Packing plants that stack sacks and cartons on pallets by hand need a four-axis palletizing robot arm. The buyer is an operator with its own fitters, who pays for every repair and stopped hour. The arm works between conveyors and pallets on all sides, in a dusty hall at 5 to 40 °C, bolted to concrete inside a fence. Loads must stay level throughout.

A fitter must be able to change any motor without parting the arm, and to restore its zero with simple gauges. It must still know its position after a month without power. If the controller fails, the arm must stop at the end of its travel at full speed and load, with damage only to cheap parts.

The maker is a machine shop with a partner foundry. It can't grind gear teeth, and its boring heads stop at 100 mm.

| Target | Value |
|---|---|
| Payload with gripper | 120 kg |
| Load's centre from the flange axis | up to 200 mm |
| Load's inertia about the flange axis | up to 50 kg m² |
| Reach, waist axis to flange axis | 2,400 mm |
| Flange height, 1,400 mm out | 300 to 1,500 mm |
| Turn about the waist | a full turn |
| Pace at full load | 400 cycles an hour |
| Repeatability | ±0.5 mm |
| Mass without cabinet | at most 1,200 kg |
| Base, cables unplugged | within 950 × 850 mm |
| Tool face | ISO 9409-1-125-6-M10 |
| Supply | 400 V three-phase; air at 6 bar in a 10 mm hose |
| Volume | 400 a year |
| Cost to build, without cabinet | at most €25,000 |

## Design

**What 120 kg at 2.4 m asks**

1. *Links.* The shoulder stands 255 mm ahead of the waist axis and 620 mm up. The lower arm is 950 mm, the forearm 1,020 mm, and the flange sits 205 mm beyond the wrist. Leaning 80° forward with 160° at the elbow gives 255 + 936 + 1,004 + 205 = 2,400 mm. A straight arm would add only 30 mm.

2. *Loads.* A level tool moves exactly as the wrist pivot does, so the load's offset doesn't load the shoulder. The payload asks 1.18 kN × 1.94 m = 2,290 N m there, and the links bring this to roughly 4,500 N m. At the elbow, payload and wrist (about 162 kg) ask 1,620 N m, and I allow 2,300. The offset goes into the levelling: 1.18 kN × 0.405 m, plus the wrist's weight, is 550 N m. I double it for hard braking.

**Keeping the load level**

3. *Rods, not a fifth motor.* A drive at the wrist would have to hold 550 N m, more than the flange's 17 kg drive is rated for. Even 17 kg at 1.94 m would add 320 N m to the shoulder, and a motor and reducer to the price. Two parallelograms do the job with ductile iron rods and a triangle at the elbow.

4. *Their limits.* The upper parallelogram is dead with the forearm 37° above level and 143° below. I stop at 20° and 120°, where the shortest lever is 115 mm and the rod carries 1,100 / 0.115 = 9.6 kN. Two switches in the wrist and a buffered lug guard this range.

5. *The elbow is driven at its joint.* A crank on the turret would save 72 kg at the elbow, or 660 N m at the shoulder. But at 160° a straight 400 mm tail leaves a lever of 400 × sin 20° = 137 mm, and 2,300 N m needs 17 kN in its rod. The direct drive gives the same torque at every angle.

**Holding the arm up**

6. *A nitrogen spring.* Without help, the shoulder would spend 4,500 of its 4,760 N m on holding still. The spring pushes on a pin 126 mm from the shoulder. At full reach its lever is 111 mm, so about 23.5 kN gives 2,600 N m. The alternative is a larger motor and reducer, which cost more and load the waist.

**The four drives**

7. Motor torque is taken at 80% efficiency.

| Axis | Needed, N m | Motor through gears | Reducer rating | Peak |
|---|---|---|---|---|
| Waist | acceleration only | 3,990 | 3,136 | 7,840 |
| Shoulder | 2,600 after the spring | 4,760 | 4,900 | 11,900 |
| Elbow | 2,300 | 3,630 | 3,724 | 9,070 |
| Flange | 490, briefly | 433 | 412 | 1,030 |

- Waist: at about 1,460 kg m², the peak gives 5.4 rad/s², so 120°/s is reached in 0.4 s.
- Shoulder: 1,900 N m remain at full reach, but more about 30° forward with the forearm level, where the spring's lever is 41 mm: 2,200 × sin 30° / sin 80° + 2,300 − 20 kN × 41 mm = 2,600 N m.
- Flange: 50 kg m² brought to 280°/s in 0.5 s needs 490 N m.
- The reducers' own bearings carry the tipping loads at all four axes.
- Elbow joint: 18 M12 at 55 kN and 6 M16 at 85 kN hold 16 kN m at a friction of 0.1. Hardened washers spread their force on the aluminium.
- Waist and shoulder use the same type of motor, which saves a spare.

**Getting everything through the waist**

8. The reducer is hollow, and a fixed 90 mm tube leads ten cables and the air hose through it. The motor stands beside it and drives a 24 : 96 gear pair. This sits ahead of the 35.6 : 1 reducer, so 0.2 mm of tooth play becomes 0.2 / 120 / 35.6 × 2,400 = 0.11 mm at full reach.

9. The teeth can't be ground, so they are finish hobbed in heat-treated steel. Flank pressure is 470 MPa at the motor's rated torque and 660 at the waist's peak.

10. The harness coils under the deck, so the connector panel can be drawn out. Outside, a 42 mm sleeve is gripped at the turret, triangle, forearm and wrist, and slides in three guides. Air and gripper signals end on the wrist.

**Stopping when the controller doesn't**

11. Shoulder and elbow meet aluminium sleeves 0.8° past their limits. The elbow's wall yields at 417 mm² × 170 MPa = 71 kN, above the 59 kN of a stalled drive with the arm's weight. In an overrun it folds, and one screw releases it. A solid block would pass the blow to the castings.

12. A fixed waist pin would cost part of the full turn. Mine rides on a slider that the turret pushes 34 mm to either side before its buffers meet. The pin is tough and bends in a fast overrun.

**Making**

At 400 a year the price aim rules out die-casting tools and the labour of large weldments.

- Base in cast iron; turret, triangle, rods and brackets in ductile iron; lower arm, forearm and wrist housing in A356. All are sand cast, mostly with 1.5° of draft and 3 mm of stock, then milled. The same lower arm in iron would weigh 2.6 times as much.
- Large seats are circled with an end mill. In turret and forearm, those cut from two sides run true to common bores of 68 to 100 mm, within the boring heads' reach.
- Pivot pins, trunnion and wrist shaft: 42CrMo4, turned and ground. Four equal rod pivots share one pin, retainer and cap.
- Bearing spacers: C45, turned and ground. The inner ones are matched to measured bearings and set the preload.
- Panel and clamp plates: laser-cut S235. Gaskets: laser-cut rubber.
- Bought: motors, reducers, gas spring, bearings, seals, connectors, switches and harness fittings.

**Assembly**

1. Fit the cable tube, the harness clamp and the waist stop to the base.
2. Join waist reducer, centre gear and turret, lower them on and bolt from below. Fit the waist motor with its pinion.
3. Bolt the shoulder reducer into the lower arm, hang it on the turret's cheek and fit the motor from the far side.
4. Pin the gas spring in uncharged.
5. Fit forearm, elbow motor, wrist and flange drive, then rods and triangle.
6. Charge the spring, draw in the harness, close the panel, grease and zero.

**Service**

Each motor comes off its own flange. At shoulder and elbow the arm is propped first, because the brake leaves with the motor. At full reach a prop wouldn't hold the shoulder: without payload the spring's 2,600 N m beats the links' 4,500 − 2,290 = 2,210, and by more with the forearm drawn in. So its motor is changed with the arm upright or leaning back. There the spring pushes forward, upright with 20 kN × 13 mm = 260 N m, and together with the links it presses the arm onto the prop. If the arm is stuck leaning forward, the spring is first vented through its charging valve, and only the links' weight bears on the prop. Gauge pins, a sleeve and a blade restore the zeros. The encoder cell is changed through a hatch with the controller on.

**Check**

- Payload 120 kg: met by the drives' torques, but missed by the lower arm until its head is thickened; the castings are then to be fatigue tested.
- Load's centre at 200 mm: met at rest; hard braking is to be tested. The rod pins see about 72 MPa at 10 kN.
- Inertia of 50 kg m²: met by the flange alone, 490 of 1,030 N m. The waist can add 5.4 × (50 + 120 × 0.2 × 2.4) = 580, so the controller must limit the two together.
- Level load: met by the linkage; play in the rod bracket's screw holes moves it only sideways, which can't level the flange with the arm upright, so the final setting needs shims under its foot.
- Reach: met, 2,400 mm.
- Heights at 1,400 mm: met. At 1,500 mm the arm leans 4° back with the forearm 7° above level; at 300 mm it leans 33° forward with the forearm 66° below.
- Full turn: met, ±180°.
- 400 cycles an hour, and ±0.5 mm: to be tested, the pace also on the top layers, which the wrist's switches slow down.
- Mass: met, 1,050 kg.
- Base: met, about 860 × 750 mm over the connector levers.
- Tool face and supply: met, with six M10 on 125 mm and an 80 mm recess; 400 V motors and a 10 mm air hose.
- Motor change and zeroing: met in the layout; times to be tested.
- A month without power: 0.4 mA × 720 h = 0.29 Ah from a lithium cell; to be tested.
- Overrun at full speed: missed at the waist until its stop pin is enlarged, at shoulder and elbow until their sleeves are enlarged and their stop blocks have larger radii, and at the flange, which has no hard stop. The flange needs a travelling one with a crush piece for 0.5 × 50 × 4.89² = 600 J plus the rotor's share, which may cost some of its turn. The waist's pin and buffer take 3.7 kJ against 3.2 kJ of motion. There and at the sleeves, the work of a drive that still pushes must be added, and the parts enlarged to suit. The forearm's lug holds only with the drives off, so under power its range against the level rests on the switches. With shoulder and elbow at full speed together it turns (100 + 110) × 0.08 = 17° before the brakes bite, and each joint alone needs up to 13° to come to rest. So the first switch opens at least 2 × 13 = 26° before the lug's buffers; with room for one joint only, the forearm would strike them at speed. The price is a fast range from only 5° to 90° below level: at 1,400 mm out, flange heights above 1,290 mm go slowly.
- Dusty hall at 5 to 40 °C: to be tested.
- Bolting to concrete: eight holes take M20 anchors, whose load in an overrun is still to be worked out.
- Repairs and stopped hours: the life of reducers and bearings must be calculated before release.
- Cost: not costed; offers for castings and bought units must settle it. Sand castings, the shared motor, the equal pivots and the missing fifth drive serve it.

Weak spots:

- The lower arm's head sees an estimated stress amplitude of 42 MPa, where A356-T6 lasts at about 55. A sand casting that carries the load overhead should have about twice the strength it needs, so the head must be thickened until it sees at most 27 MPa, at some weight on the shoulder, and the rods and triangle moved outward: the upper rod clears it by only 4 mm.
- The sharpest inside corners of its stop blocks may yield in an overrun, and need inspection afterwards. The arm is no cheap part, so they need larger radii, worked out for the force of a folding sleeve, and the sleeves, now some 2 mm from these corners, must move clear of them.
- The reducers' pilots and bolt circles must be checked against the supplier's drawing before patterns are ordered.

The model that follows doesn't yet have five changes: the rod bracket's shims, the flange's hard stop, the waist pin and crush sleeves enlarged for a drive that still pushes, the thicker head with the rods and triangle moved outward, and the stop blocks' larger radii with the sleeves clear of them. Each of them holds up its release.

design.py (build123d, millimetres) builds the pieces and their assembly, and ends with product, the parts list, where each made piece names the folder of its shop programs. Its other words: bodies: what moves as one, the first standing still; joins: how the copies of a body hold; joints: a tree, each at 0 in the pose drawn; flexible: thin and springy; stops: copies that meet at the end of a range; loops: pins that close a linkage; couples: gears, screws, belts and cables; followers: pushed along until they touch; cables: drawn only; order: each copy with the way it comes from, and how far; show: about six seconds of the product at work; stands: false if it is held, hung or bolted down; mounted: what a wall, door or bench holds; pushed: stays until it is moved on; carries: the load of its use; yearly: how many are made in a year; spec: the ratings, loads, sizes and flows of such a product; turn: leaves its place by turning; drives: what moves each axis; tools: tool points with their payload; unit: two parts of one bought reducer or screw. Part 1 of 5:

FILE: design.py
"""Four-axis palletizing robot, 120 kg, 2,400 mm reach, with elbow drive and nitrogen balancer."""
import math
from dataclasses import dataclass, replace
from functools import cache

from build123d import *


# ---------------------------------------------------------------- Skeleton
# The arm works in the XZ plane. Links are drawn lying down: X along the link, Z outward from the middle plane on the rod side.
SHOULDER_AHEAD, SHOULDER_HIGH = 255, 620
LOWER_ARM, FOREARM = 950, 1020
FLANGE_AHEAD, FLANGE_BELOW = 205, 188
REAR_LINK, REAR_LINK_ANGLE = 405, 27.5  # short side of the lower parallelogram
FRONT_LINK, FRONT_LINK_ANGLE = 395, 143  # short side of the upper parallelogram
SPRING_CRANK, SPRING_CRANK_ANGLE = 126, 68.5  # balancer pin on the lower arm
TAIL = (322, 472)  # balancer pin on the turret
WAIST_TURN, ARM_ANGLE, FOREARM_ANGLE = 19, 63.5, 11
WAIST_RANGE, LEAN_RANGE, ELBOW_RANGE, FLANGE_RANGE = (-180, 180), (-40, 85), (20, 160), (-360, 360)
FOREARM_RANGE = (-20, 120)  # below level; the upper parallelogram's dead centres lie at -37 and 143
OVERTRAVEL = 0.8  # degrees from the limits of shoulder and elbow to their hard stops
ROD_IN, ROD_OUT, ROD_GAP = 128, 175, 3  # faces of the rod eyes, and their gap to the next link
SPRING_OUT = 200  # middle plane of the balancer

# ---------------------------------------------------------------- Shop standards
STOCK, DRAFT, LEAD, EDGE = 3, 1.5, 1, 0.5  # machining stock, casting draft, lead-in of seats, chamfer of turned edges
SLIP, PILOT_PLAY, LARGE_PLAY, BREAK_OUT = 0.02, 0.04, 0.12, 0.5
BEARING_GRIP, PIN_GRIP = 0.02, 0.04  # interference in an inner ring, and of a small pin
EDGE_BREAK = 0.3  # of milled rims and the mouths of holes, cut but not drawn
DOWEL_FLOAT = 2  # of a dowel in its slot, each way along the radius
PITCH = {3: 0.5, 4: 0.7, 5: 0.8, 6: 1, 8: 1.25, 10: 1.5, 12: 1.75, 16: 2}
CLEARANCE = {3: 3.4, 4: 4.5, 5: 5.5, 6: 6.6, 8: 9, 10: 11, 12: 13.5, 16: 17.5}
COUNTERBORE = {4: 8, 5: 9.5, 6: 11, 8: 14.5, 10: 18, 12: 20, 16: 26}
WASHER = {12: (24, 13, 2.5), 16: (30, 17, 3)}  # ISO 7089, 300 HV
GREASE_THREAD, GREASE_PITCH = 10, 1
ON_FLOOR = (Align.CENTER, Align.CENTER, Align.MIN)


def polar(radius, angle, about=(0, 0)):
    return about[0] + radius * math.cos(math.radians(angle)), about[1] + radius * math.sin(math.radians(angle))


def ring(diameter, count, start=0.0):
    return [polar(diameter / 2, start + 360 * k / count) for k in range(count)]


def grid(length, width):
    return [(a * length / 2, b * width / 2) for a, b in ((1, 1), (-1, 1), (-1, -1), (1, -1))]


def up(z, at=(0, 0)):
    return Plane((*at, z), (1, 0, 0), (0, 0, 1))


def down(z, at=(0, 0)):
    return Plane((*at, z), (1, 0, 0), (0, 0, -1))


CENTRE = [(0, 0)]
SHOULDER = (-SHOULDER_AHEAD, SHOULDER_HIGH)
ELBOW = polar(LOWER_ARM, ARM_ANGLE, SHOULDER)
WRIST = polar(-FOREARM, FOREARM_ANGLE, ELBOW)
REAR_PIN, FRONT_PIN = polar(REAR_LINK, REAR_LINK_ANGLE), polar(FRONT_LINK, FRONT_LINK_ANGLE)
ROD_FOOT, HORN = polar(REAR_LINK, REAR_LINK_ANGLE, SHOULDER), polar(FRONT_LINK, FRONT_LINK_ANGLE, WRIST)
CRANK_PIN = polar(SPRING_CRANK, SPRING_CRANK_ANGLE)
SPRING_HEAD = polar(SPRING_CRANK, SPRING_CRANK_ANGLE + ARM_ANGLE, SHOULDER)
SPRING_LENGTH = math.dist(SPRING_HEAD, TAIL)
SPRING_ANGLE = math.degrees(math.atan2(TAIL[1] - SPRING_HEAD[1], TAIL[0] - SPRING_HEAD[0]))


# ---------------------------------------------------------------- Features
def turned(profile):
    """A solid of revolution about Z from (radius, z) points."""
    return Solid.revolve(Face(Wire.make_polygon([(r, 0, z) for r, z in profile])), 360, Axis.Z)


def stepped(outside, inside=(), edge=EDGE):
    """The half section of a turned piece. Steps are (diameter, from z, to z), rising in z; outer corners are chamfered."""
    inside = inside or [(0, outside[0][1], outside[-1][2])]
    points = [(d / 2, z) for d, *ends in outside for z in ends] + [(d / 2, z) for d, *ends in inside for z in ends][::-1]
    profile = []
    for a, b, c in zip(points[-1:] + points, points, points[1:] + points[:1]):
        if edge and b[0] and (b[0] - a[0]) * (c[1] - b[1]) - (b[1] - a[1]) * (c[0] - b[0]) > 0:
            profile += [tuple(v + (w - v) * edge / math.dist(b, p) for v, w in zip(b, p)) for p in (a, c)]
        else:
            profile.append(b)
    return profile


def grooved(profile, d, at):
    """A half section with the groove of an O-ring in its outside diameter d."""
    (wide, deep), k = GROOVE, next(k for k, (r, z) in enumerate(profile) if r == d / 2 and z > at)
    floor = round(d) / 2 - deep
    return [*profile[:k], (d / 2, at - wide / 2), (floor, at - wide / 2), (floor, at + wide / 2), (d / 2, at + wide / 2), *profile[k:]]


def belt(circles, inset=0.0, plane=Plane.XY):
    """A closed outline of tangents and arcs round circles (x, y, r), anticlockwise. r < 0 is a hollow, r = 0 a sharp corner."""
    circles = [(x, y, r - inset if r else 0) for x, y, r in circles]
    spot = lambda circle, heading: plane.from_local_coords((*polar(circle[2], heading - 90, circle), 0))
    if len(circles) == 1:
        return Wire.make_circle(circles[0][2], Plane(plane.from_local_coords((*circles[0][:2], 0)), plane.x_dir, plane.z_dir))
    pairs = list(zip(circles, circles[1:] + circles[:1]))
    headings = [math.degrees(math.atan2(b[1] - a[1], b[0] - a[0]) - math.asin(max(-1, min(1, round((b[2] - a[2]) / math.dist(a[:2], b[:2]), 12))))) for a, b in pairs]
    edges = []
    for k, (a, b) in enumerate(pairs):
        come, go = headings[k - 1], headings[k]
        if a[2]:
            sweep = (go - come) % 360 if a[2] > 0 else -((come - go) % 360)
            edges.append(Edge.make_three_point_arc(spot(a, come), spot(a, come + sweep / 2), spot(a, go)))
        if (spot(a, go) - spot(b, go)).length > 1e-4:
            edges.append(Edge.make_line(spot(a, go), spot(b, go)))
    return Wire(edges)


def corners(points):
    """The circles of an anticlockwise polygon whose corners (x, y, r) are rounded."""
    circles = []
    for a, (x, y, r), c in zip(points[-1:] + points, points, points[1:] + points[:1]):
        come, go = math.atan2(y - a[1], x - a[0]), math.atan2(c[1] - y, c[0] - x)
        turn = (go - come + math.pi) % math.tau - math.pi
        r = math.copysign(r, turn)
        circles.append((*polar(r / math.cos(turn / 2), math.degrees(come + turn / 2) + 90, (x, y)), r))
    return circles


def oblong(x0, x1, y0, y1, r):
    return corners([(x0, y0, r), (x1, y0, r), (x1, y1, r), (x0, y1, r)])


def slab(circles, z0, z1, parting, low=0, high=0, draft=DRAFT):
    """A cast body from z0 to z1, widest nearest the parting, with its low and high rims rounded."""
    widest = min(max(parting, z0), z1)
    solid = Solid.make_loft([belt(circles, abs(z - widest) * math.tan(math.radians(draft)), up(z)) for z in sorted({z0, widest, z1})], ruled=True)
    for radius, end in ((low, 0), (high, -1)):
        if radius:
            solid = solid.fillet(radius, solid.faces().sort_by(Axis.Z)[end].edges())
    return solid


def prism(circles, plane, height):
    return Solid.extrude(Face(belt(circles, plane=plane)), plane.z_dir * height)


def blend(body, boss, radius):
    """Two bodies as one, with a fillet where they meet."""
    both = body.fuse(boss)
    return both.fillet(radius, new_edges(body, boss, combined=both))


@dataclass
class Holes:
    """Holes at points of a face, whose normal points out of the metal."""
    plane: Plane
    points: list
    drill: float
    depth: float
    through: bool = True
    thread: float = 0
    pitch: float = 0
    thread_depth: float = 0
    sink: float = 0  # diameter of the counterbore or countersink
    sink_depth: float = 0  # 0: a countersink of 90 degrees
    reamed: bool = False

    def places(self, lift=0.0):
        """Where the screw heads bear."""
        return [self.plane.location * Pos(x, y, lift - self.sink_depth) for x, y in self.points]

    def mouth(self):
        return max(self.sink, self.drill, self.thread)

    def threads(self):
        return [{"male": False, "d": self.thread, "pitch": self.pitch, "from": list(a.position), "to": list(b.position)}
                for a, b in zip(self.places(), self.places(self.sink_depth - self.thread_depth))]

    def solids(self):
        r, mouth = self.drill / 2, (self.thread or self.drill) / 2
        profile = [(0, 0), (mouth, 0)]
        if self.sink:
            profile[1:] = [(self.sink / 2, 0), *([(self.sink / 2, -self.sink_depth), (mouth, -self.sink_depth)] if self.sink_depth else [(mouth, mouth - self.sink / 2)])]
        if 0 < self.thread_depth < self.depth:
            profile += [(mouth, -self.thread_depth), (r, -self.thread_depth)]
        profile += [(profile[-1][0], -self.depth), (0, -self.depth - (0 if self.through else r * math.tan(math.radians(20))))]
        return [at * turned(profile) for at in self.places(self.sink_depth)]


def tapped(plane, points, size, depth, through=False):
    return Holes(plane, points, round(size - PITCH[size] + 0.01, 1), depth + (0 if through else 3 * PITCH[size]), through, size, PITCH[size], depth)


def clear(plane, points, size, depth, sunk=0.0):
    return Holes(plane, points, CLEARANCE[size], depth, sink=COUNTERBORE[size] if sunk else 0, sink_depth=sunk)


def washered(plane, points, size, depth):
    """Counterbored for a screw's head and its washer."""
    outside, _, thick = WASHER[size]
    return Holes(plane, points, CLEARANCE[size], depth, sink=outside + 1, sink_depth=size + 1 + thick)


def dowel_hole(plane, dowel):
    d, long, at = dowel
    return Holes(plane, [at], d, long / 2 + 2, False, reamed=True)


def countersunk(plane, size, depth):
    return Holes(plane, CENTRE, CLEARANCE[size], depth, sink=2.24 * size)  # ISO 10642


def grease_port(plane, points, depth, sunk=4):
    return Holes(plane, points, GREASE_THREAD - GREASE_PITCH, depth, True, GREASE_THREAD, GREASE_PITCH, sunk + 11, 18, sunk)


@dataclass
class Seat:
    """An H7 bore below a face, with a lead-in; cored is its size as cast."""
    # Above the boring head's 100 it is circled with an end mill and brought to size by the cutter's offset
    plane: Plane
    d: float
    depth: float
    cored: float = 0
    lead: float = LEAD

    def solids(self):
        r = self.d / 2
        mouth = [(r + self.lead, 0), (r, -self.lead)] if self.lead else [(r, 0)]
        return [self.plane.location * turned([(0, 0), *mouth, (r, -self.depth), (0, -self.depth)])]


@dataclass
class Groove(Seat):
    """A groove inside a bore, below its plane."""
    lead: float = 0


@dataclass
class Flat:
    """A milled face or slot: the metal above a rounded rectangle of the plane is taken away."""
    plane: Plane
    length: float
    width: float
    corner: float
    stock: float = STOCK
    cored: float = 0

    def solids(self):
        a, b = self.length / 2 - self.corner, self.width / 2 - self.corner
        return [prism([(x, y, self.corner) for x, y in dict.fromkeys(grid(2 * a, 2 * b))], self.plane, self.stock + 1)]


def facing(plane, d, stock=STOCK, cored=0):
    return Flat(plane, d, d, d / 2, stock, cored)


def dowel_slot(plane, dowel):
    """A radial slot for a reducer's dowel: the pilot alone centres the piece, and the slot's flanks clock it."""
    d, long, at = dowel
    wide, deep = d + SLIP, long / 2 + 2
    floor = Plane(plane.from_local_coords((*at, -deep)), plane.from_local_coords((*at, 0)) - plane.origin, plane.z_dir)
    return Flat(floor, wide + 2 * DOWEL_FLOAT, wide, wide / 2, deep)


def flank(face, floor, length, high):
    """An upright face that is milled with the side of the cutter, down to a floor."""
    middle = face.offset(12).origin
    return Flat(Plane((middle.X, middle.Y, floor.origin.Z), face.x_dir, floor.z_dir), length, 24, 11, high)


def radial(centre, radius, angle, way, z):
    """The plane through an upright axis at that angle, with its origin at that radius; it looks anticlockwise (way 1) or clockwise (-1)."""
    return Plane((*polar(radius, angle, centre), z), (*polar(1, angle), 0), (*polar(way, angle + 90), 0))


def cut(*features):
    for feature in features:
        add(feature.solids(), mode=Mode.SUBTRACT)


def tube(outside, inside, long, edge=EDGE):
    return stepped([(outside, 0, long)], [(inside, 0, long)], edge)


def lathe_piece(profile, *features):
    with BuildPart() as piece:
        with BuildSketch(Plane.XZ):
            Polygon(*profile, align=None)
        revolve(axis=Axis.Z)
        cut(*features)
    return piece.part


def sheet_piece(size, *features):
    length, width, thick, corner = size
    with BuildPart() as piece:
        with BuildSketch():
            RectangleRounded(length, width, corner)
        extrude(amount=thick)
        cut(*features)
    return piece.part


# ---------------------------------------------------------------- Sizes of the bought units
@dataclass
class Reducer:
    """A cycloidal reducer: the carrier's face is at z = 0, the case flange from z = front to back."""
    flange: float
    body: float
    carrier: float
    bore: float
    neck: float
    front: float
    back: float
    length: float
    case_screw: int
    case_points: list
    carrier_screws: list  # (size, points)
    dowel: tuple = ()  # in the carrier: diameter, length, place


@dataclass
class Motor:
    """A flanged servo motor: its face is at z = 0, the shaft points to +z."""
    square: float
    across: float
    spigot: float
    circle: float
    screw: int
    flange: float
    case: float
    brake: tuple  # diameter, length
    encoder: tuple
    shaft: tuple
    key: tuple  # width, height, length, depth in the shaft
    end_screw: int
    plug: float  # diameter of the power plug
    signal_out: float  # face of the encoder socket, from the axis
    signal_turn: float = 0  # its angle to the power socket


@dataclass
class Bearing:
    bore: float
    od: float
    width: float
    cup: float  # width of the outer ring
    track: tuple  # its raceway: least and greatest diameter


ELBOW_OUTER_BOLTS = [polar(117, group + 13 * (k - 2.5)) for group in (0, 120, 240) for k in range(6)]
ELBOW_INNER_BOLTS = [polar(88, group + side) for group in (0, 120, 240) for side in (-11, 11)]
WAIST_UNIT = Reducer(440, 380, 340, 138, 14, 70, 102, 114, 12, ring(412, 18, 10), [(16, ring(290, 12, 15))])
SHOULDER_UNIT = Reducer(325, 284, 260, 53, 16, 52, 82, 117, 12, ring(305, 16, 11.25), [(16, [polar(108, 90 * group + a) for group in range(4) for a in (-27, -9, 9, 27)])])
ELBOW_UNIT = Reducer(308, 264, 256, 53, 10, 25, 55, 117, 10, ring(288, 18, 10), [(12, ELBOW_OUTER_BOLTS), (16, ELBOW_INNER_BOLTS)], (12, 30, (-100, 0)))
FLANGE_UNIT = Reducer(190, 160, 132, 37, 3, 28, 46, 66, 8, ring(175, 16, 11.25), [(10, ring(58, 8, 22.5))], (8, 20, (50, 0)))
BIG_MOTOR = Motor(180, 230, 114.3, 200, 12, 20, 305, (136, 75), (96, 42), (35, 79), (10, 8, 50, 5), 12, 44, 88)
ELBOW_MOTOR = replace(BIG_MOTOR, case=235)
SMALL_MOTOR = Motor(130, 165, 110, 145, 8, 12, 122, (104, 38), (76, 28), (22, 55), (6, 6, 32, 3.5), 6, 26, 49, -90)
SIGNAL_PLUG, SOCKET_HIGH, PLUG_LONG = 26, 10, 55
SHAFT_COLLAR, GEAR_WEB, GEAR_STAGE = 4, 10, 16
CORD, GROOVE, FACE_RING, WAIST_RING = 2.5, (3.3, 2), 118, 200  # O-rings: cord, width and depth of the groove, bores
SHOULDER_INPUT, ELBOW_INPUT, FLANGE_INPUT = (50, 165), (50, 108), (34, 76)  # input gears: diameter, reach from the motor's face
ROD_BEARING, MAIN_BEARING = Bearing(30, 55, 17, 13, (44.4, 51.9)), Bearing(50, 80, 20, 15.5, (67.8, 76.6))  # ISO 355: 32006 and 32010
ROD_CAGE_ROOM, MAIN_CAGE_ROOM, MAIN_SHOULDER = 52, 77, 72  # bores of what bears on a cup's front and back
# Two spacers part the bearings of a pair. The inner one is ground to the measured pair and takes the retainer's force, so it sets the preload
PAIR_GAP, SPACER_EDGE = 4, 0.3
ROD_CONE_SPACER, ROD_CUP_SPACER = (36, ROD_BEARING.bore + 0.1, PAIR_GAP), (ROD_BEARING.od - 0.1, 48, PAIR_GAP)
HUB_CONE_SPACER, HUB_CUP_SPACER = (56, MAIN_BEARING.bore + 0.1, PAIR_GAP), (MAIN_BEARING.od - 0.1, MAIN_SHOULDER, PAIR_GAP)
SPRING_BEARING = Bearing(40, 62, 28, 22, (48.2, 53))  # ISO 12240-1: GE 40
ROD_SEAL, HUB_SEAL, WRIST_SEAL, TUBE_SEAL = (40, 52, 7), (60, 75, 8), (60, 80, 8), (90, 110, 12)  # DIN 3760
POWER, SMALL_POWER, SIGNAL, EARTH_LEAD, HOSE = 14, 9, 6, 4.5, 10  # diameters of the cables and the air hose
# The harness: ten cables in this order round the hose, spread in the waist tube and closer in the base
HARNESS = {"switches": SIGNAL, "tool": SIGNAL, "encoder 2": SIGNAL, "encoder 1": SIGNAL, "motor 1": POWER, "motor 2": POWER, "motor 3": POWER, "motor 4": SMALL_POWER,
           "encoder 3": SIGNAL, "encoder 4": SIGNAL, "air": HOSE}
HARNESS_ANGLES = (14, 41, 68, 95, 136, 190, 244, 288, 320, 347)
WAIST_POINTS, BUNDLE_POINTS = (dict(zip(HARNESS, [polar(radius, angle) for angle in HARNESS_ANGLES] + CENTRE)) for radius in (25, 18))
GRIP_BORE, GRIP_SQUEEZE, GRIP_HIGH, GRIP_LIP = 74, 2, 22, 4  # split grommets
# The clamp under the deck: two screws draw its halves onto a slit rubber insert, which has a hole for each line
CLAMP_BORE, CLAMP_HALF, CLAMP_HIGH, CLAMP_POINTS, INSERT_RIM = 56, (84, 30, 41, 4), 42, [(-35, 0), (35, 0)], 3
SLEEVE, GUIDE_PLAY, HOLDER_HIGH, HOLDER_POINTS = 42, 3, 50, [(-28, 0), (28, 0)]
UNION, UNION_ENDS, HOSE_SEAT, AIR_BORE = (20, 24), (-28, 14), 16, 7  # bulkhead union: thread and hexagon, its ends
TOOL_SOCKET, TOOL_SOCKET_ENDS, NUT_HIGH = (16, 19), (-12, 8), 3  # IEC 61076-2-101 M12 socket: panel thread and nut, its ends
DRAIN_OUTLET = Plane((26, 0, 20), (0, 1, 0), (1, 0, 0)).location  # mouth of the push-in elbow

# ---------------------------------------------------------------- Zero references
# Waist, at -90: a gauge sleeve slides over two pins. Shoulder, with the arm upright, and elbow, at a right angle: a gauge pin passes through an ear into the next link.
ZERO_D, ZERO_GRIP, ZERO_SEAT, ZERO_HEAD, ZERO_GAP, ZERO_EAR, ZERO_BLADE = 12, 0.02, 16, (24, 25), 2, 15, 10
WAIST_ZERO, SHOULDER_ZERO, ELBOW_ZERO = (266, 200), (186, -10), (184, 153)  # radius and angle, on the turret and on the lower arm
WAIST_ZERO_AT, BASE_ZERO_AT = polar(*WAIST_ZERO), polar(WAIST_ZERO[0], WAIST_ZERO[1] - 90)

# ---------------------------------------------------------------- Rod pivots (z = 0 on the face of the link that holds the pin)
EYE_R, EYE_CORED, PIN_BOSS = 44, 42, 44
EYE_WIDE = ROD_OUT - ROD_IN
PIN_HEAD, PIN_SUNK, PIN_POINTS, ROD_CAP_POINTS = 50, 20, ring(36, 6, 30), ring(69, 6)
ROD_PAIR = 31  # middle of the pair
ROD_CONES = [ROD_PAIR + way * (PAIR_GAP / 2 + ROD_BEARING.width) for way in (-1, 1)]  # backs of the inner rings
ROD_CUPS = [ROD_PAIR + way * (PAIR_GAP / 2 + ROD_BEARING.cup) for way in (-1, 1)]  # fronts of the outer rings
ROD_CAP_AT, ROD_CAP_THICK = ROD_GAP + EYE_WIDE, 12
ROD_PIN = stepped([(PIN_HEAD - PILOT_PLAY, -PIN_SUNK, 2), (ROD_SEAL[0], 2, ROD_CONES[0]), (ROD_BEARING.bore + BEARING_GRIP, ROD_CONES[0], ROD_CONES[1] - 1)])
ROD_PIN_HOLES = [tapped(down(-PIN_SUNK), PIN_POINTS, 6, 14.5), tapped(up(ROD_CONES[1] - 1), CENTRE, 8, 16)]
RETAINER_THICK = 6
ROD_RETAINER, ROD_RETAINER_HOLE = stepped([(39, 0, RETAINER_THICK)]), countersunk(up(RETAINER_THICK), 8, RETAINER_THICK)
ROD_CAP = stepped([(ROD_BEARING.od - 0.1, ROD_CUPS[1] - ROD_CAP_AT, 0), (84, 0, ROD_CAP_THICK)], [(ROD_CAGE_ROOM, ROD_CUPS[1] - ROD_CAP_AT, 7.5), (0, 7.5, ROD_CAP_THICK)], SPACER_EDGE)
ROD_CAP_HOLES = clear(up(ROD_CAP_THICK), ROD_CAP_POINTS, 5, ROD_CAP_THICK, 5)


def bearing_eye(cap, back):
    """Machining of an eye that holds a pair of rod bearings and their seal."""
    seat = ROD_CAP_AT - ROD_CUPS[0]
    return [facing(cap, 2 * EYE_R + 4), Seat(cap, ROD_BEARING.od, seat, EYE_CORED), tapped(cap, ROD_CAP_POINTS, 5, 11),
            facing(back, 2 * EYE_R + 4), Seat(back, ROD_SEAL[1], EYE_WIDE - seat + BREAK_OUT, EYE_CORED)]


def pin_boss(face, back):
    """Machining of a boss that holds a rod pin: its socket, six screws and a hole to drive the pin out."""
    wall = PIN_BOSS - PIN_SUNK
    return [facing(face, 2 * EYE_R + 4), Seat(face, PIN_HEAD, PIN_SUNK), clear(back, PIN_POINTS, 6, wall, 6.5), Holes(back, CENTRE, 9, wall)]


# ---------------------------------------------------------------- Base
BASE_HALF, BASE_CORNER, BASE_HIGH, BASE_DRAFT = 375, 312, 212, 4.5
FOOT_INNER, FOOT_HIGH, BASE_UNDER = 173, 42, 22
FRONT_TOP, FRONT_FOOT = 252, 311  # the sloping front, from the axis
FACET_ANGLE, FACET_TOP, FACET_FOOT, FACET_COVE = 36.5, 311, 375, 45  # the four faces above the feet
BOX_HALF, BOX_TOP, BOX_FOOT = 196, 440, 477
BOX_LEAN = math.degrees(math.atan2(BOX_FOOT - BOX_TOP, BASE_HIGH - BASE_UNDER))
NECK_TOP, WELL, DECK_TOP, DECK_UNDER, WAIST_SEAT = 283, 452, 191, 156, 188
NECK_STEPS = ((251, 226), (243, 260), (236, NECK_TOP))
PILOT_RING, PILOT_TOP, WAIST_PLAY = (332, 368), 200, 0.15  # cast on the deck, with an E7 seat into which the waist reducer is lowered blind
SLING_WINDOW = (-188, -42, 126, 186, 10)
TUNNEL_INNER, TUNNEL_WALL = 190, 14  # a walled tunnel joins the two windows of each side
PANEL, PANEL_WINDOW, PANEL_SUNK, PANEL_RISE, BOX_WALL = (358, 158, 5, 10), (332, 118), 36, 3, 26
PANEL_POINTS = [(x, y) for x in (-170, -22, 170) for y in (-70, 70)]
BOX_BACK = Plane((BOX_FOOT, 0, BASE_UNDER), (0, 1, 0), (math.cos(math.radians(BOX_LEAN)), 0, math.sin(math.radians(BOX_LEAN))))
PANEL_MOUTH = BOX_BACK.shift_origin(BOX_BACK.from_local_coords((0, math.hypot(BOX_FOOT - BOX_TOP, BASE_HIGH - BASE_UNDER) / 2 + PANEL_RISE, 0)))
PANEL_TAPS = tapped(PANEL_MOUTH.offset(-PANEL_SUNK), PANEL_POINTS, 6, 13)
STOP_AT, STOP_PAD, STOP_FLOOR, STOP_UNDER = (347, 0), 240, 204, 170
SLIDER, SLIDER_SLOTS, SLIDER_TRAVEL, SLIDER_LEFT = (96, 112, 69.7, 12), [(-32, 0), (32, 0)], 34, -29
WAIST_BUFFER, BUFFER_CRUSH = (72, 14, 36), 6  # one at each end of the track takes 180 J, a quarter of full speed
STOP_TRACK, STOP_WALL, STOP_LUG = SLIDER[1] + 2 * (SLIDER_TRAVEL + WAIST_BUFFER[1]), 34, (74, 16, 236)
BASE_ZERO_FACE = up(WAIST_SEAT + WAIST_UNIT.back + STOCK - 2 * ZERO_HEAD[1] - ZERO_GAP, BASE_ZERO_AT)
TUBE_BORE, TUBE_POINTS = 78, ring(110, 4, 45)
TUBE_PILOT, TUBE_RING_AT, TUBE_TOP, WAIST_DRAIN_AT = 17, -7, 205, (0, 57)
FLOOR_POINTS = grid(560, 648) + grid(690, 476)  # M20 anchors
JACK_POINTS = grid(512, 696)  # levelling screws
SOLES = [Flat(down(0, at), 212, 212, 10) for at in grid(BASE_HALF + FOOT_INNER, BASE_HALF + FOOT_INNER)]
FOOT_CUTS = [*SOLES, Holes(down(0), FLOOR_POINTS, 22, FOOT_HIGH), Holes(down(0), [(-328, 296), (328, -296)], 12, FOOT_HIGH, reamed=True),
             tapped(down(0), JACK_POINTS, 12, FOOT_HIGH, True), *[facing(up(FOOT_HIGH - 2, at), 40) for at in FLOOR_POINTS]]
BASE_CARRIER_HOLES = clear(down(DECK_UNDER), WAIST_UNIT.carrier_screws[0][1], 16, DECK_TOP - DECK_UNDER, 2)
# Under the deck: the waist's grease drain, a drain for the well, the harness clamp and the earth screw
WAIST_DRAIN, WELL_DRAIN = grease_port(down(DECK_UNDER, WAIST_DRAIN_AT), CENTRE, DECK_TOP - DECK_UNDER), Holes(down(DECK_UNDER, polar(205, -45)), CENTRE, 11, DECK_TOP - DECK_UNDER)
DECK_CLAMP, EARTH_FACE = down(DECK_UNDER + 2, (-186, 0)), down(DECK_UNDER + 2, (188, 0))
DECK_CUTS = [WAIST_DRAIN, WELL_DRAIN, Flat(DECK_CLAMP, CLAMP_HALF[0] + 6, CLAMP_HALF[1] + 10, 11, 2), tapped(DECK_CLAMP, CLAMP_POINTS, 6, 15), Flat(EARTH_FACE, 56, 24, 12, 2), tapped(EARTH_FACE, CENTRE, 6, 13)]
BASE_CUTS = [BASE_CARRIER_HOLES, *DECK_CUTS, facing(up(PILOT_TOP), PILOT_RING[1] + 4, cored=PILOT_RING[0]), facing(up(WAIST_SEAT), PILOT_RING[0] - 2, cored=80),
             Seat(up(PILOT_TOP), WAIST_UNIT.carrier + WAIST_PLAY, PILOT_TOP - WAIST_SEAT, PILOT_RING[0] - 4), Seat(up(WAIST_SEAT), TUBE_SEAL[0], WAIST_SEAT - DECK_UNDER, 80),
             tapped(up(WAIST_SEAT), TUBE_POINTS, 6, 14), Flat(up(STOP_FLOOR, STOP_AT), SLIDER[0] + 0.4, STOP_TRACK, 11, STOP_PAD - STOP_FLOOR),
             tapped(up(STOP_FLOOR, STOP_AT), SLIDER_SLOTS, 12, 21), facing(BASE_ZERO_FACE, 2 * ZERO_EAR + 4), Holes(BASE_ZERO_FACE, CENTRE, ZERO_D, 20, False, reamed=True)]
NAME_PLATE, NAME_PLATE_AT = (100, 68, 1, 3), (384, 170)
CABLE_TUBE = stepped([(TUBE_SEAL[0] - PILOT_PLAY, -TUBE_PILOT, 0), (132, 0, 8), (TUBE_SEAL[0], 8, TUBE_TOP)], [(TUBE_BORE, -TUBE_PILOT, TUBE_TOP)], 2)
CABLE_TUBE_HOLES, CABLE_TUBE_DRAIN = clear(up(8), TUBE_POINTS, 6, 8), Holes(down(0, WAIST_DRAIN_AT), CENTRE, 9, 8)
TUBE_GROOVE = (TUBE_SEAL[0] - PILOT_PLAY, TUBE_RING_AT)
# Beyond the buffers the stop pin gives way: it is tough and tapered, stays straight under the waist's peak torque (400 MPa), and in an overrun bends along its
# channel at 3.4 kN m (750 MPa). With the buffer it takes 3.7 kJ in the 60 degrees before the tab can pass; links, load, rotor and gears bring 3.2 kJ at full speed.
STOP_PIN_D, STOP_PIN_TIP, STOP_PIN_SEAT, STOP_PIN_LONG, SHOULDER_SCREW_D = 30, 18, 42, 136, 16  # its root
STOP_PIN = [*stepped([(STOP_PIN_D + PIN_GRIP, 0, STOP_PIN_SEAT)], edge=1)[:3], *stepped([(STOP_PIN_TIP, 0, STOP_PIN_LONG)], edge=1)[2:]]
SLIDER_CUTS = [Flat(up(STOP_PIN_SEAT), STOP_PIN_D + 3, SLIDER[1] + 30, 11, SLIDER[2] - STOP_PIN_SEAT), Seat(up(STOP_PIN_SEAT), STOP_PIN_D, STOP_PIN_SEAT + BREAK_OUT, lead=0),
               *[Flat(plane, SHOULDER_SCREW_D + 0.6, 2 * (SLIDER_TRAVEL + BUFFER_CRUSH) + SHOULDER_SCREW_D + 4, SHOULDER_SCREW_D / 2 + 0.3, SLIDER[2] / 2 + BREAK_OUT) for at in SLIDER_SLOTS
                 for plane in (up(SLIDER[2] / 2 - BREAK_OUT, at), down(SLIDER[2] / 2 + BREAK_OUT, at))]]
# Size 16B bulkhead housings, 57 wide over the pivots of their two end levers. The levers stand out of the recess, and 31 lie between the hoods
# The coding pins of the two power sockets are set differently, so neither takes the other's hood
SOCKET_PITCH, SOCKET_MIDDLE, SOCKET_CUTOUT, SOCKET_POINTS = 74, -59, (36, 86), grid(32, 103)
SOCKETS = [(SOCKET_MIDDLE + k * SOCKET_PITCH, 0) for k in (-1, 0, 1)]
# A sealed box behind the panel has one room for the sockets' rears and one for the battery board, whose cell is changed through a hatch
TERMINAL_AT, TERMINAL_HALF, TERMINAL_WALL = (-13, 0), (150, 57), 8
TERMINAL_POINTS = [(x, side * y) for x, y in ((-83, 51), (-9, 51), (143.5, 40)) for side in (-1, 1)]
SOCKET_ROOM, CELL_ROOM, ROOM_HALF, LEAD_SLOT = (SOCKET_MIDDLE - TERMINAL_AT[0], 95, 108), (98, 38, 50), 45, (55, 14, 34)  # middle, half length, depth
GASKET_THICK, GASKET_GAP = 2, 1.6
BOX_GASKET, BOX_GASKET_HOLES = (2 * TERMINAL_HALF[0], 2 * TERMINAL_HALF[1], GASKET_THICK, 12), clear(up(GASKET_THICK), TERMINAL_POINTS, 5, GASKET_THICK)
BOX_GASKET_CUTS = [BOX_GASKET_HOLES, *[Flat(up(0, (x, 0)), 2 * half, 2 * ROOM_HALF, 6, GASKET_THICK) for x, half, _ in (SOCKET_ROOM, CELL_ROOM)]]
TERMINAL_RIM, STANDOFF_HOLES = Flat(down(0), BOX_GASKET[0] + 8, BOX_GASKET[1] + 8, 4), clear(up(CELL_ROOM[2] + TERMINAL_WALL, (CELL_ROOM[0], 0)), grid(60, 74), 3, TERMINAL_WALL)
TERMINAL_CUTS = [tapped(down(0), TERMINAL_POINTS, 5, 12), Seat(up(SOCKET_ROOM[2] + TERMINAL_WALL, (SOCKET_ROOM[0], 0)), GRIP_BORE, TERMINAL_WALL + BREAK_OUT)]
GROMMET_POINTS = {"earth" if line == "air" else line: at for line, at in WAIST_POINTS.items()}
HATCH, HATCH_AT, COVER, COVER_POINTS = (64, 84, 6), (TERMINAL_AT[0] + CELL_ROOM[0], 0), (80, 112, 3, 6), grid(64, 98)
COVER_HOLES, COVER_TAPS = clear(up(COVER[2]), COVER_POINTS, 4, COVER[2]), tapped(up(PANEL[2], HATCH_AT), COVER_POINTS, 4, PANEL[2], True)
COVER_GASKET, COVER_GASKET_CUTS = (*COVER[:2], GASKET_THICK, COVER[3]), [clear(up(GASKET_THICK), COVER_POINTS, 4, GASKET_THICK), Flat(up(0), *HATCH, GASKET_THICK)]
BOARD, BOARD_POINTS, STANDOFF = (70, 84, 1.6, 3), STANDOFF_HOLES.points, 10
BOARD_HOLES, BOARD_PLUG = Holes(up(BOARD[2]), BOARD_POINTS, 3.2, BOARD[2]), -26
CELL_AT = (20, 0)
CELL_HOLES = Holes(up(BOARD[2], CELL_AT), ring(17, 2, 90), 3.2, BOARD[2])  # pegs of the holder for a 2/3 A cell
SOCKET_TAPS = [tapped(up(PANEL[2], at), SOCKET_POINTS, 4, PANEL[2], True) for at in SOCKETS]
PANEL_HOLES, PANEL_BOX_HOLES = clear(up(PANEL[2]), PANEL_POINTS, 6, PANEL[2]), clear(up(PANEL[2], TERMINAL_AT), TERMINAL_POINTS, 5, PANEL[2])
PANEL_UNIONS = Holes(up(PANEL[2]), [(151, 24), (151, -24)], UNION[0] + 0.5, PANEL[2])  # air in, and the waist's old grease out
PANEL_CUTS = [*[Flat(up(0, at), *SOCKET_CUTOUT, 3, PANEL[2]) for at in SOCKETS], Flat(up(0, HATCH_AT), *HATCH, PANEL[2]), PANEL_UNIONS, PANEL_HOLES, PANEL_BOX_HOLES, *SOCKET_TAPS, COVER_TAPS]

# ---------------------------------------------------------------- Waist gears
# They are finish hobbed in heat-treated steel, so no quench distorts them: 470 MPa on the flanks at rated torque and 660 at the peak, against 750 that it lasts.
# The hardening shop then gas nitrides them
MODULE, PINION_TEETH, WHEEL_TEETH, BACKLASH = 2.5, 24, 96, 0.1
WAIST_MOTOR_ANGLE = 67.5
WAIST_MOTOR_AT = polar(MODULE * (PINION_TEETH + WHEEL_TEETH) / 2, WAIST_MOTOR_ANGLE)
INPUT_SLEEVE, INPUT_TOP, WHEEL_POINTS = (135, 96), 128, ring(117, 6)
WHEEL_WIDE, WHEEL_RECESS, PINION_WIDE, PINION_LONG = 24, 4, 28, 80
WHEEL = stepped([(MODULE * (WHEEL_TEETH + 2), 0, WHEEL_WIDE)], [(INPUT_SLEEVE[0], 0, WHEEL_RECESS), (INPUT_SLEEVE[1], WHEEL_RECESS, WHEEL_WIDE)])
WHEEL_HOLES = clear(up(WHEEL_WIDE), WHEEL_POINTS, 8, WHEEL_WIDE - WHEEL_RECESS, 9)
PINION = stepped([(52, 0, PINION_LONG - PINION_WIDE), (MODULE * (PINION_TEETH + 2), PINION_LONG - PINION_WIDE, PINION_LONG)], [(BIG_MOTOR.shaft[0], 0, PINION_LONG)])
PINION_WASHER = stepped([(34.5, -4, 0), (48, 0, 6)])
PINION_WASHER_HOLE = countersunk(up(6), BIG_MOTOR.end_screw, 10)

# ---------------------------------------------------------------- Turret (drawn in place)
TURRET_UNDER, TURRET_PARTING, RIM_TOP, TURRET_DECK, MOTOR_PAD = WAIST_SEAT + WAIST_UNIT.back, 300, 330, 372, 395
DISC_R, DRUM_R, GEAR_ROOM = 285, 264, (187, 347)
CHEEK_Y, CHEEK_R, CARRIER_Y, SHOULDER_MOTOR_Y = (35, 101), 168, 42, 97
LUG_R, LUG_FRONT, LUG_REAR = 225, 214, 50  # hard stops of the shoulder
LUG_REACH, LUG_INNER, LUG_SPANS = -36, 170, ((LUG_FRONT - 3, 246), (32, LUG_REAR + 3))  # they reach past the reducer toward the lower arm
LUG_TOP = polar(LUG_R + 8, LUG_REAR, SHOULDER)
CHEEK = [*corners([(-272, TURRET_PARTING, 0), (-52, TURRET_PARTING, 0), (-84, 660, 150), (-78, LUG_TOP[1], 12), (*LUG_TOP, 4), (*polar(CHEEK_R + 1, LUG_REAR, SHOULDER), 0)]), (*SHOULDER, CHEEK_R),
         *corners([(*polar(CHEEK_R + 1, LUG_FRONT, SHOULDER), 0), (*polar(LUG_R + 4, LUG_FRONT, SHOULDER), 5), (-340, 440, 110), (-319, 369, 40), (-272, TURRET_PARTING, 0)])[:-1]]
BUTTRESS = corners([(-255, 320, 0), (-110, 320, 0), (-150, 412, 30), (-338, 412, 8), (-318, 368, 30)])
BUTTRESS_POCKET = corners([(-272, 336, 5), (-246, 336, 5), (-246, 364, 5), (-288, 364, 4)])
CHEEK_ZERO_AT, CHEEK_EAR_THICK = polar(SHOULDER_ZERO[0], SHOULDER_ZERO[1] + 90, SHOULDER), 30
CHEEK_EAR = [(*at, ZERO_EAR) for at in (CHEEK_ZERO_AT, polar(CHEEK_R - 14, 88, SHOULDER), polar(SHOULDER_ZERO[0], LUG_REAR - 6, SHOULDER))]
CHEEK_POCKET = corners([(-262, 336, 10), (-204, 336, 10), (-176, 384, 20), (-176, 470, 16), (-326, 470, 12), (-296, 384, 30)])
CHEEK_RIB, CHEEK_RIBS_X = corners([(90, 340, 0), (200, 340, 0), (200, 376, 10), (90, 490, 0)]), (-150, -95)
TAIL_UNDER, TAIL_FLOOR, TAIL_TOP, TAIL_BACK = 366, 392, 580, 267
WALL_OUT, WALL_IN = 284, 253
TAIL_PLAN = corners([(-125, -WALL_OUT, 10), (165, -WALL_OUT, 200), (274, -273, 10), (274, -36, 14), (-125, -36, 10)])
TAIL_TROUGH = corners([(-200, -WALL_IN, 10), (232, -WALL_IN, 14), (232, -150, 14), (76, -150, 14), (76, 10, 10), (-200, 10, 10)])
WALL_SKY = corners([(-210, 380, 0), (-140, 380, 0), (-30, 492, 500), (150, 590, 300), (215, 590, 0), (215, 640, 0), (-210, 640, 0)])  # all above the side wall's curve
PEDESTAL_ROOM = (104, 244, 398, 546, 20)
ROD_NOTCH = (215, 295, -SPRING_OUT - 28, -SPRING_OUT + 28, 12)
STOP_TAB = corners([(-356, -18, 6), (-328, -18, 14), (-258, -82, 6), (-258, 82, 6), (-328, 18, 14), (-356, 18, 6)])
ELBOW_FITTING_AT, FITTING_POINTS, FITTING_HIGH, FITTING_LONG = (92, 432), [(30, 26), (30, -26), (-16, 30), (-16, -30)], 36, 122
BRACKET_POINTS = [(x, y) for x in (-72, -50, 50, 72) for y in (-36.5, 36.5)]
BRACKET_AT = (172, -98.5)
TAIL_POINTS = grid(92, 176)


def near(y, at):
    """A face of the turret that looks toward the rod side."""
    return Plane((at[0], y, at[1]), (1, 0, 0), (0, -1, 0))


def far(y, at):
    return Plane((at[0], y, at[1]), (1, 0, 0), (0, 1, 0))


TAIL_FACE = Plane((TAIL_BACK, -SPRING_OUT, TAIL[1]), (0, 1, 0), (1, 0, 0))
FITTING_FACE = near(4 - WALL_OUT, ELBOW_FITTING_AT)
PLUG_WINDOW = Flat(near(5 - WALL_IN, ELBOW_FITTING_AT), 62, 47, 14, 32)  # the elbow motor's plug passes through it
CHEEK_HOLES = clear(far(SHOULDER_MOTOR_Y, SHOULDER), SHOULDER_UNIT.carrier_screws[0][1], 16, 66, 19)
CHEEK_SPIGOT = Seat(far(SHOULDER_MOTOR_Y, SHOULDER), BIG_MOTOR.spigot, 6, 62)
CHEEK_DATUM = Seat(CHEEK_SPIGOT.plane.offset(-CHEEK_SPIGOT.depth), 68, SHOULDER_MOTOR_Y - CHEEK_SPIGOT.depth - CHEEK_Y[0] + BREAK_OUT, 62)  # both pilots run true to this bore
# This bore is cut with the waist reducer's seat; the motor's pilot and the seal's seat run true to it, which holds the gears' centres within 0.03
WAIST_DATUM = Seat(down(GEAR_ROOM[1]), 100, MOTOR_PAD + STOCK - GEAR_ROOM[1] + BREAK_OUT, 90, 0)
TURRET_PORT = grease_port(up(TURRET_DECK), [(160, 20)], TURRET_DECK - GEAR_ROOM[1] + 2)
# The harness is gripped on the turret, clear of the standing tube's rim, and twists between there and its clamp in the base
GRIP_PLATE, GRIP_OFFSET, GRIP_POINTS = (100, 116, 8, 8), 11, [(-38, -48), (38, -48)]
GRIP_FACE = up(MOTOR_PAD, (0, -GRIP_OFFSET))
GRIP_WINDOW, GRIP_HOLES = Holes(up(GRIP_PLATE[2]), [(0, GRIP_OFFSET)], GRIP_BORE, GRIP_PLATE[2]), clear(up(GRIP_PLATE[2]), GRIP_POINTS, 8, GRIP_PLATE[2])
ZERO_PIN, ZERO_PIN_FACE = stepped([(ZERO_D + ZERO_GRIP, -ZERO_SEAT, 0), (ZERO_HEAD[0], 0, ZERO_HEAD[1])], edge=1), down(TURRET_UNDER + STOCK, WAIST_ZERO_AT)
TURRET_DRAINS = Holes(down(TURRET_UNDER), [polar(236, -angle) for angle in (10, 108, 142, 260)], 13.5, TAIL_FLOOR - TURRET_UNDER)  # they also take the fixture's screws
TURRET_CUTS = [
    facing(down(TURRET_UNDER), WAIST_UNIT.flange + 10, cored=2 * GEAR_ROOM[0]), Seat(down(TURRET_UNDER), WAIST_UNIT.body, 15, 2 * GEAR_ROOM[0] - 2), WAIST_DATUM,
    tapped(down(TURRET_UNDER), WAIST_UNIT.case_points, 12, 26), facing(ZERO_PIN_FACE, 26), Holes(ZERO_PIN_FACE, CENTRE, ZERO_D, 20, False, reamed=True),
    Flat(up(MOTOR_PAD, WAIST_MOTOR_AT), 200, 200, 30), facing(up(MOTOR_PAD), 118, cored=96), Flat(GRIP_FACE, GRIP_PLATE[0] + 4, GRIP_PLATE[1] + 4, 11),
    Seat(up(MOTOR_PAD), TUBE_SEAL[1], 13, 96), tapped(GRIP_FACE, GRIP_POINTS, 8, 15),
    Seat(up(MOTOR_PAD, WAIST_MOTOR_AT), BIG_MOTOR.spigot, 6, 76), tapped(up(MOTOR_PAD, WAIST_MOTOR_AT), ring(BIG_MOTOR.circle, 4, 45), 12, 23), TURRET_PORT,
    Flat(up(TAIL_TOP, (176, -160)), 220, 270, 12), tapped(up(TAIL_TOP, BRACKET_AT), BRACKET_POINTS, 10, 21),
    Seat(near(CHEEK_Y[0], SHOULDER), SHOULDER_UNIT.carrier, CARRIER_Y - CHEEK_Y[0], lead=0), Holes(near(CHEEK_Y[0], CHEEK_ZERO_AT), CENTRE, ZERO_D, CHEEK_EAR_THICK, reamed=True),
    Flat(FITTING_FACE, 84, 78, 11), tapped(FITTING_FACE, FITTING_POINTS, 6, 12), PLUG_WINDOW,
    Flat(near(2 - WALL_IN, (36, 462)).rotated((0, -14, 0)), 74, 26, 13, 34), tapped(near(-WALL_OUT, (175, 530)), [(-20, 0), (20, 0)], 12, 34, True),
    facing(far(SHOULDER_MOTOR_Y, SHOULDER), 250, CHEEK_Y[1] - SHOULDER_MOTOR_Y, 90), CHEEK_HOLES,
    tapped(far(SHOULDER_MOTOR_Y, SHOULDER), ring(BIG_MOTOR.circle, 4, 45), 12, 23),
    Flat(TAIL_FACE, 170, 250, 12, 8), tapped(TAIL_FACE, TAIL_POINTS, 12, 22)]

# ---------------------------------------------------------------- Rod bracket (origin on its pin)
BRACKET_FACE, BRACKET_PARTING, BRACKET_FOOT = ROD_IN - ROD_GAP, 96, 32
BRACKET_SOLE = TAIL_TOP - ROD_FOOT[1]
BRACKET_MIDDLE = BRACKET_AT[0] - ROD_FOOT[0]
BRACKET_POST = [(-8, BRACKET_SOLE + 16, 10), (134, BRACKET_SOLE + 16, 10), (-390, -283, 530), (2, 0, 41)]
BRACKET_FRAME = corners([(27, BRACKET_SOLE + 10, 8), (138, BRACKET_SOLE + 10, 8), (100, -92, 300), (52, -14, 8), (6, -14, 8)])
BRACKET_WINDOW = [(46, -176, 9), (75, -176, 9), (44, -104, 6)]
BRACKET_SOLE_FACE = Plane((BRACKET_MIDDLE, BRACKET_SOLE, -BRACKET_AT[1]), (1, 0, 0), (0, -1, 0))
BRACKET_HOLES = clear(BRACKET_SOLE_FACE, BRACKET_POINTS, 10, BRACKET_FOOT + STOCK)  # their play sets the tool flange level
BRACKET_CUTS = [Flat(BRACKET_SOLE_FACE, 190, 112, 10, 4), BRACKET_HOLES, *pin_boss(up(BRACKET_FACE), down(BRACKET_FACE - PIN_BOSS)),
                Flat(up(122, (BRACKET_MIDDLE, BRACKET_SOLE + BRACKET_FOOT + 11)), 210, 22, 11, 26), Flat(down(75, (BRACKET_MIDDLE, BRACKET_SOLE + BRACKET_FOOT + 11)), 210, 22, 11, 26)]

# ---------------------------------------------------------------- Balancer
# Each eye has a sealed spherical bearing between a shoulder and a circlip. Its inner ring lies between the pin's shoulder and a spacer, so the eye runs 14 clear of its fork's cast cheeks
FORK_GAP, FORK_WIDE, SPRING_EYE_WIDE, SPRING_EYE_R = 64, 130, 36, 42
SPRING_PIN_D, SPRING_PIN_LONG, SPRING_SHOULDER = 48, 120, (FORK_WIDE - SPRING_BEARING.width) / 2
SPRING_SPACER, SPACER_SUNK = (SPRING_PIN_D - 0.1, SPRING_BEARING.bore + 0.1, 21.9), 4
SPACER_FLOOR = (FORK_WIDE + FORK_GAP) / 2 + SPACER_SUNK
SPRING_PIN_POINTS = ring(66, 6, 30)
SPRING_PIN = stepped([(SPRING_BEARING.bore - SLIP, -SPRING_PIN_LONG, -SPRING_SHOULDER), (SPRING_PIN_D - SLIP, -SPRING_SHOULDER, 0), (88, 0, 9)], edge=1)
SPRING_PIN_HOLES = clear(up(9), SPRING_PIN_POINTS, 6, 9, 5.5)
BARREL_AT, BARREL_FLANGE, BARREL, BARREL_NOSE, PISTON_ROD = 200, (126, 18), (94, 255), (74, 325), 40
SPRING_SHORTEST, SPRING_LONGEST, BARREL_POINTS = 612, 728, ring(109, 6, 30)  # the arm leaves it 622 with its stop crushed
EYE_FLANGE = Plane((BARREL_AT, 0, 0), (0, 1, 0), (1, 0, 0))
CIRCLIP, CIRCLIP_GROOVE = (2, 5.5, 7.3), (65, 2.15)  # DIN 472, 62 x 2: thickness, width and lug

SPRING_BEARING_SEAT = [Seat(up(SPRING_EYE_WIDE / 2), SPRING_BEARING.od - BEARING_GRIP, (SPRING_EYE_WIDE + SPRING_BEARING.cup) / 2, 48),  # M7
                       Seat(up(-SPRING_BEARING.cup / 2), 56, (SPRING_EYE_WIDE - SPRING_BEARING.cup) / 2 + BREAK_OUT, 48, 0),
                       Groove(up(SPRING_BEARING.cup / 2 + CIRCLIP_GROOVE[1]), *CIRCLIP_GROOVE)]
SPRING_EYE_CUTS = [*[facing(face, 2 * SPRING_EYE_R + 4, cored=48) for face in (up(SPRING_EYE_WIDE / 2), down(-SPRING_EYE_WIDE / 2))], *SPRING_BEARING_SEAT,
                   facing(EYE_FLANGE, 132, 5), Seat(EYE_FLANGE, 60, 5), tapped(EYE_FLANGE, BARREL_POINTS, 8, 14.5)]


def fork_bores(face):
    """Machining of a fork for a balancer pin, all from one side."""
    return [Seat(face, SPRING_BEARING.bore, SPRING_PIN_LONG + 2, lead=0), Seat(face, SPRING_PIN_D, SPACER_FLOOR, SPRING_BEARING.bore), tapped(face, SPRING_PIN_POINTS, 6, 15)]


TAIL_PLATE = (TAIL_BACK - TAIL[0], 28, 108)  # its face, thickness, half height
TAIL_EAR = [(-40, -66, 10), (0, 0, 45), (-40, 66, 10)]
TAIL_SOLE = Plane((TAIL_PLATE[0], 0, 0), (0, 0, 1), (-1, 0, 0))
TAIL_HOLES = clear(Plane((TAIL_PLATE[0] + TAIL_PLATE[1], 0, 0), (0, 0, 1), (1, 0, 0)), TAIL_POINTS, 12, TAIL_PLATE[1] + 5, 12)
TAIL_CUTS = [Flat(TAIL_SOLE, 156, 232, 10, 5), TAIL_HOLES, facing(down(-FORK_WIDE / 2), 96, 5), *fork_bores(down(-FORK_WIDE / 2)), tapped(up(FORK_WIDE / 2), [(-22, 21), (-22, -21)], 8, 12)]

# ---------------------------------------------------------------- Lower arm (origin on the shoulder)
ARM_PARTING, ARM_WALL, ARM_TOP = 112, 18, 235
HEAD_AT = (LOWER_ARM, 0)
FOOT_R, FOOT_SEAT, FOOT_ROOM, FOOT_FACE = 174, SHOULDER_UNIT.back - CARRIER_Y, 85, 130
HEAD_BACK, HEAD_SEAT, HEAD_FLOOR, HEAD_FACE, HEAD_RECESS = 92, 100, 140, 160, 140
TRUNNION_SEAT, TRUNNION_FLANGE, TRUNNION_POINTS = 136, 132, ring(100, 6, 30)
# along the arm; front edge, ridge and rear edge across it; far face; height of the rear edge
ARM_ROWS = [(70, 150, -20, -140, 66, 142), (125, 162, -17, -128, 66, 150), (180, 155, -14, -102, 66, 160), (250, 149, -9, -83, 72, 168), (330, 146, -6, -78, 84, 170),
            (420, 145, -5, -77, 94, 170), (520, 145, -5, -78, 96, 170), (620, 145, -6, -78, 96, 168), (710, 145, -6, -82, 96, 158), (800, 145, 22, -90, 96, 142), (890, 145, 50, -90, 96, 136)]
ARM_WINDOWS = [(340, 430), (560, 650)]  # core openings in the far face
RIM_FLOOR, RAMP_BLEND = HEAD_FLOOR + 2, 60  # the ramp sweeps into the head's lowered rim
RAMP_Y, RAMP_CORE = (-60, 200), 22  # its span across the arm, and the core's setback along it
ARM_RAMP = [(778, 247, 0), (840, RIM_FLOOR, RAMP_BLEND), (900, RIM_FLOOR, 0), (900, 247, 0)]
ARM_HEAD = [(660, -30, 40), (700, -175, -96), (838, -112, 44), (*HEAD_AT, 157), (800, 100, 40)]
ARM_EAR = [(38, 120, 67), (62, 52, 52), (150, 40, 36), (160, 112, 36), (116, 156, 30)]
EAR_RECESS = [(44, 151, 12), (66, 151, 12)]
CLEVIS_R, CLEVIS_FILLET, EAR_NOSE, EAR_NOSE_ANGLE = 52, 16, 10, 118  # the ear's front wall ends in a round nose
CLEVIS = [(*CRANK_PIN, CLEVIS_R), (*polar(CLEVIS_R + EAR_NOSE, EAR_NOSE_ANGLE, CRANK_PIN), -EAR_NOSE), (-16, 210, 20), (-190, 210, 20), (-190, -200, 20), (205, -201, 20), (146, -26, 26)]
HEAD_POCKET, HEAD_POCKET_DEEP = oblong(80, 126, -20, 20, 10), 8  # three, between the groups of screws
# Each of the arm's two joints has a cast stop block with a buffered crush sleeve at either end. The sleeves bear the drive's peak with the arm's weight (66 and 59 kN;
# they yield at 80 and 71), fold in an overrun at speed, and are then renewed. The shoulder's take 1.6 kJ forward in 4.5 degrees and 0.9 kJ backward in 2.6,
# at 118 kN at most; the elbow's take 0.61 kJ in 2.5 degrees, at 104 kN at most. These energies include the rotors
CRUSH_BORE, CRUSH_FLOOR, SHOULDER_CRUSH, ELBOW_CRUSH = 25, 3, (35, 36), (34, 28)  # diameter and length
BUFFER_CAP, BUFFER_STEM = (34, 2), 5
SHOULDER_STOP_R, SHOULDER_STOP_Z, ELBOW_STOP_R, ELBOW_STOP_Z, ELBOW_STOP_ANGLES = 206, 20, 192, 70, (178, 213)
SHOULDER_STOP_ANGLES = [lug - 90 - lean - way * OVERTRAVEL for lug, lean, way in zip((LUG_REAR, LUG_FRONT), LEAN_RANGE, (-1, 1))]
SHOULDER_STOPS = [radial((0, 0), SHOULDER_STOP_R, angle, way, SHOULDER_STOP_Z).offset(-SHOULDER_CRUSH[1] - BUFFER_CAP[1]) for angle, way in zip(SHOULDER_STOP_ANGLES, (-1, 1))]
ELBOW_STOPS = [radial(HEAD_AT, ELBOW_STOP_R, angle, way, ELBOW_STOP_Z).offset(-ELBOW_CRUSH[1] - BUFFER_CAP[1]) for angle, way in zip(ELBOW_STOP_ANGLES, (-1, 1))]
SHOULDER_BLOCK, ELBOW_BLOCK, BLOCK_HALF = (SHOULDER_STOPS, -32, 44), (ELBOW_STOPS, -25, 26), 19  # its two faces, and its reach inward and outward from the sleeves
CRUSH_TAPS, CRUSH_HOLE = [tapped(face, CENTRE, 6, 15) for face in SHOULDER_STOPS + ELBOW_STOPS], clear(up(CRUSH_FLOOR), CENTRE, 6, CRUSH_FLOOR)
# The head's rim is cut down where the upper rod passes it, with the forearm drawn in
RIM_RELIEF = corners([(*polar(r, angle, HEAD_AT), 8) for r, angle in ((190, -24), (260, 10), (270, 95), (250, 140), (92, 55))])
ARM_CLAMPS = [(255, 55), (650, 40)]
ARM_HOLD_DOWN = Holes(up(ARM_TOP), [(385, 50), (565, 50), ARM_CLAMPS[1]], 11, ARM_WALL + 2)  # under the sleeve, for the fixture
ARM_FLANK = up(ARM_TOP - 22, (722, -26)).rotated((46, 5.5, 0))  # the slope behind the ridge, on which the eye bolt stands square
ARM_EYE_BOLT = tapped(ARM_FLANK, CENTRE, 12, ARM_WALL + 2, True)
ARM_PORTS = grease_port(up(FOOT_FACE), [(-106, -6), (20, -110)], 48, 5)  # both clear the balancer with the arm leaning fully back
ARM_CUTS = [facing(down(FOOT_SEAT), 2 * FOOT_R + 2, cored=276), Seat(down(FOOT_SEAT), SHOULDER_UNIT.body, 38, 274), tapped(down(FOOT_SEAT), SHOULDER_UNIT.case_points, 12, 28),
            *[flank(face, down(face.origin.Z + BLOCK_HALF), 2 * outward + 24, 2 * BLOCK_HALF) for faces, _, outward in (SHOULDER_BLOCK, ELBOW_BLOCK) for face in faces],
            *[Holes(face, CENTRE, ZERO_D, 16, False, reamed=True) for face in (down(FOOT_SEAT, polar(*SHOULDER_ZERO)), down(HEAD_BACK, polar(*ELBOW_ZERO, HEAD_AT)))],
            Seat(down(HEAD_BACK, HEAD_AT), ELBOW_UNIT.carrier, HEAD_SEAT - HEAD_BACK), dowel_slot(down(HEAD_SEAT, HEAD_AT), ELBOW_UNIT.dowel),
            facing(up(SPRING_OUT + FORK_WIDE / 2, CRANK_PIN), 94), *fork_bores(up(SPRING_OUT + FORK_WIDE / 2, CRANK_PIN)), ARM_PORTS,
            *[tapped(up(ARM_TOP, at), HOLDER_POINTS, 6, 12) for at in ARM_CLAMPS],
            Seat(up(HEAD_FLOOR, HEAD_AT), TRUNNION_FLANGE, HEAD_FLOOR - TRUNNION_SEAT), tapped(up(TRUNNION_SEAT, HEAD_AT), TRUNNION_POINTS, 10, 23)]
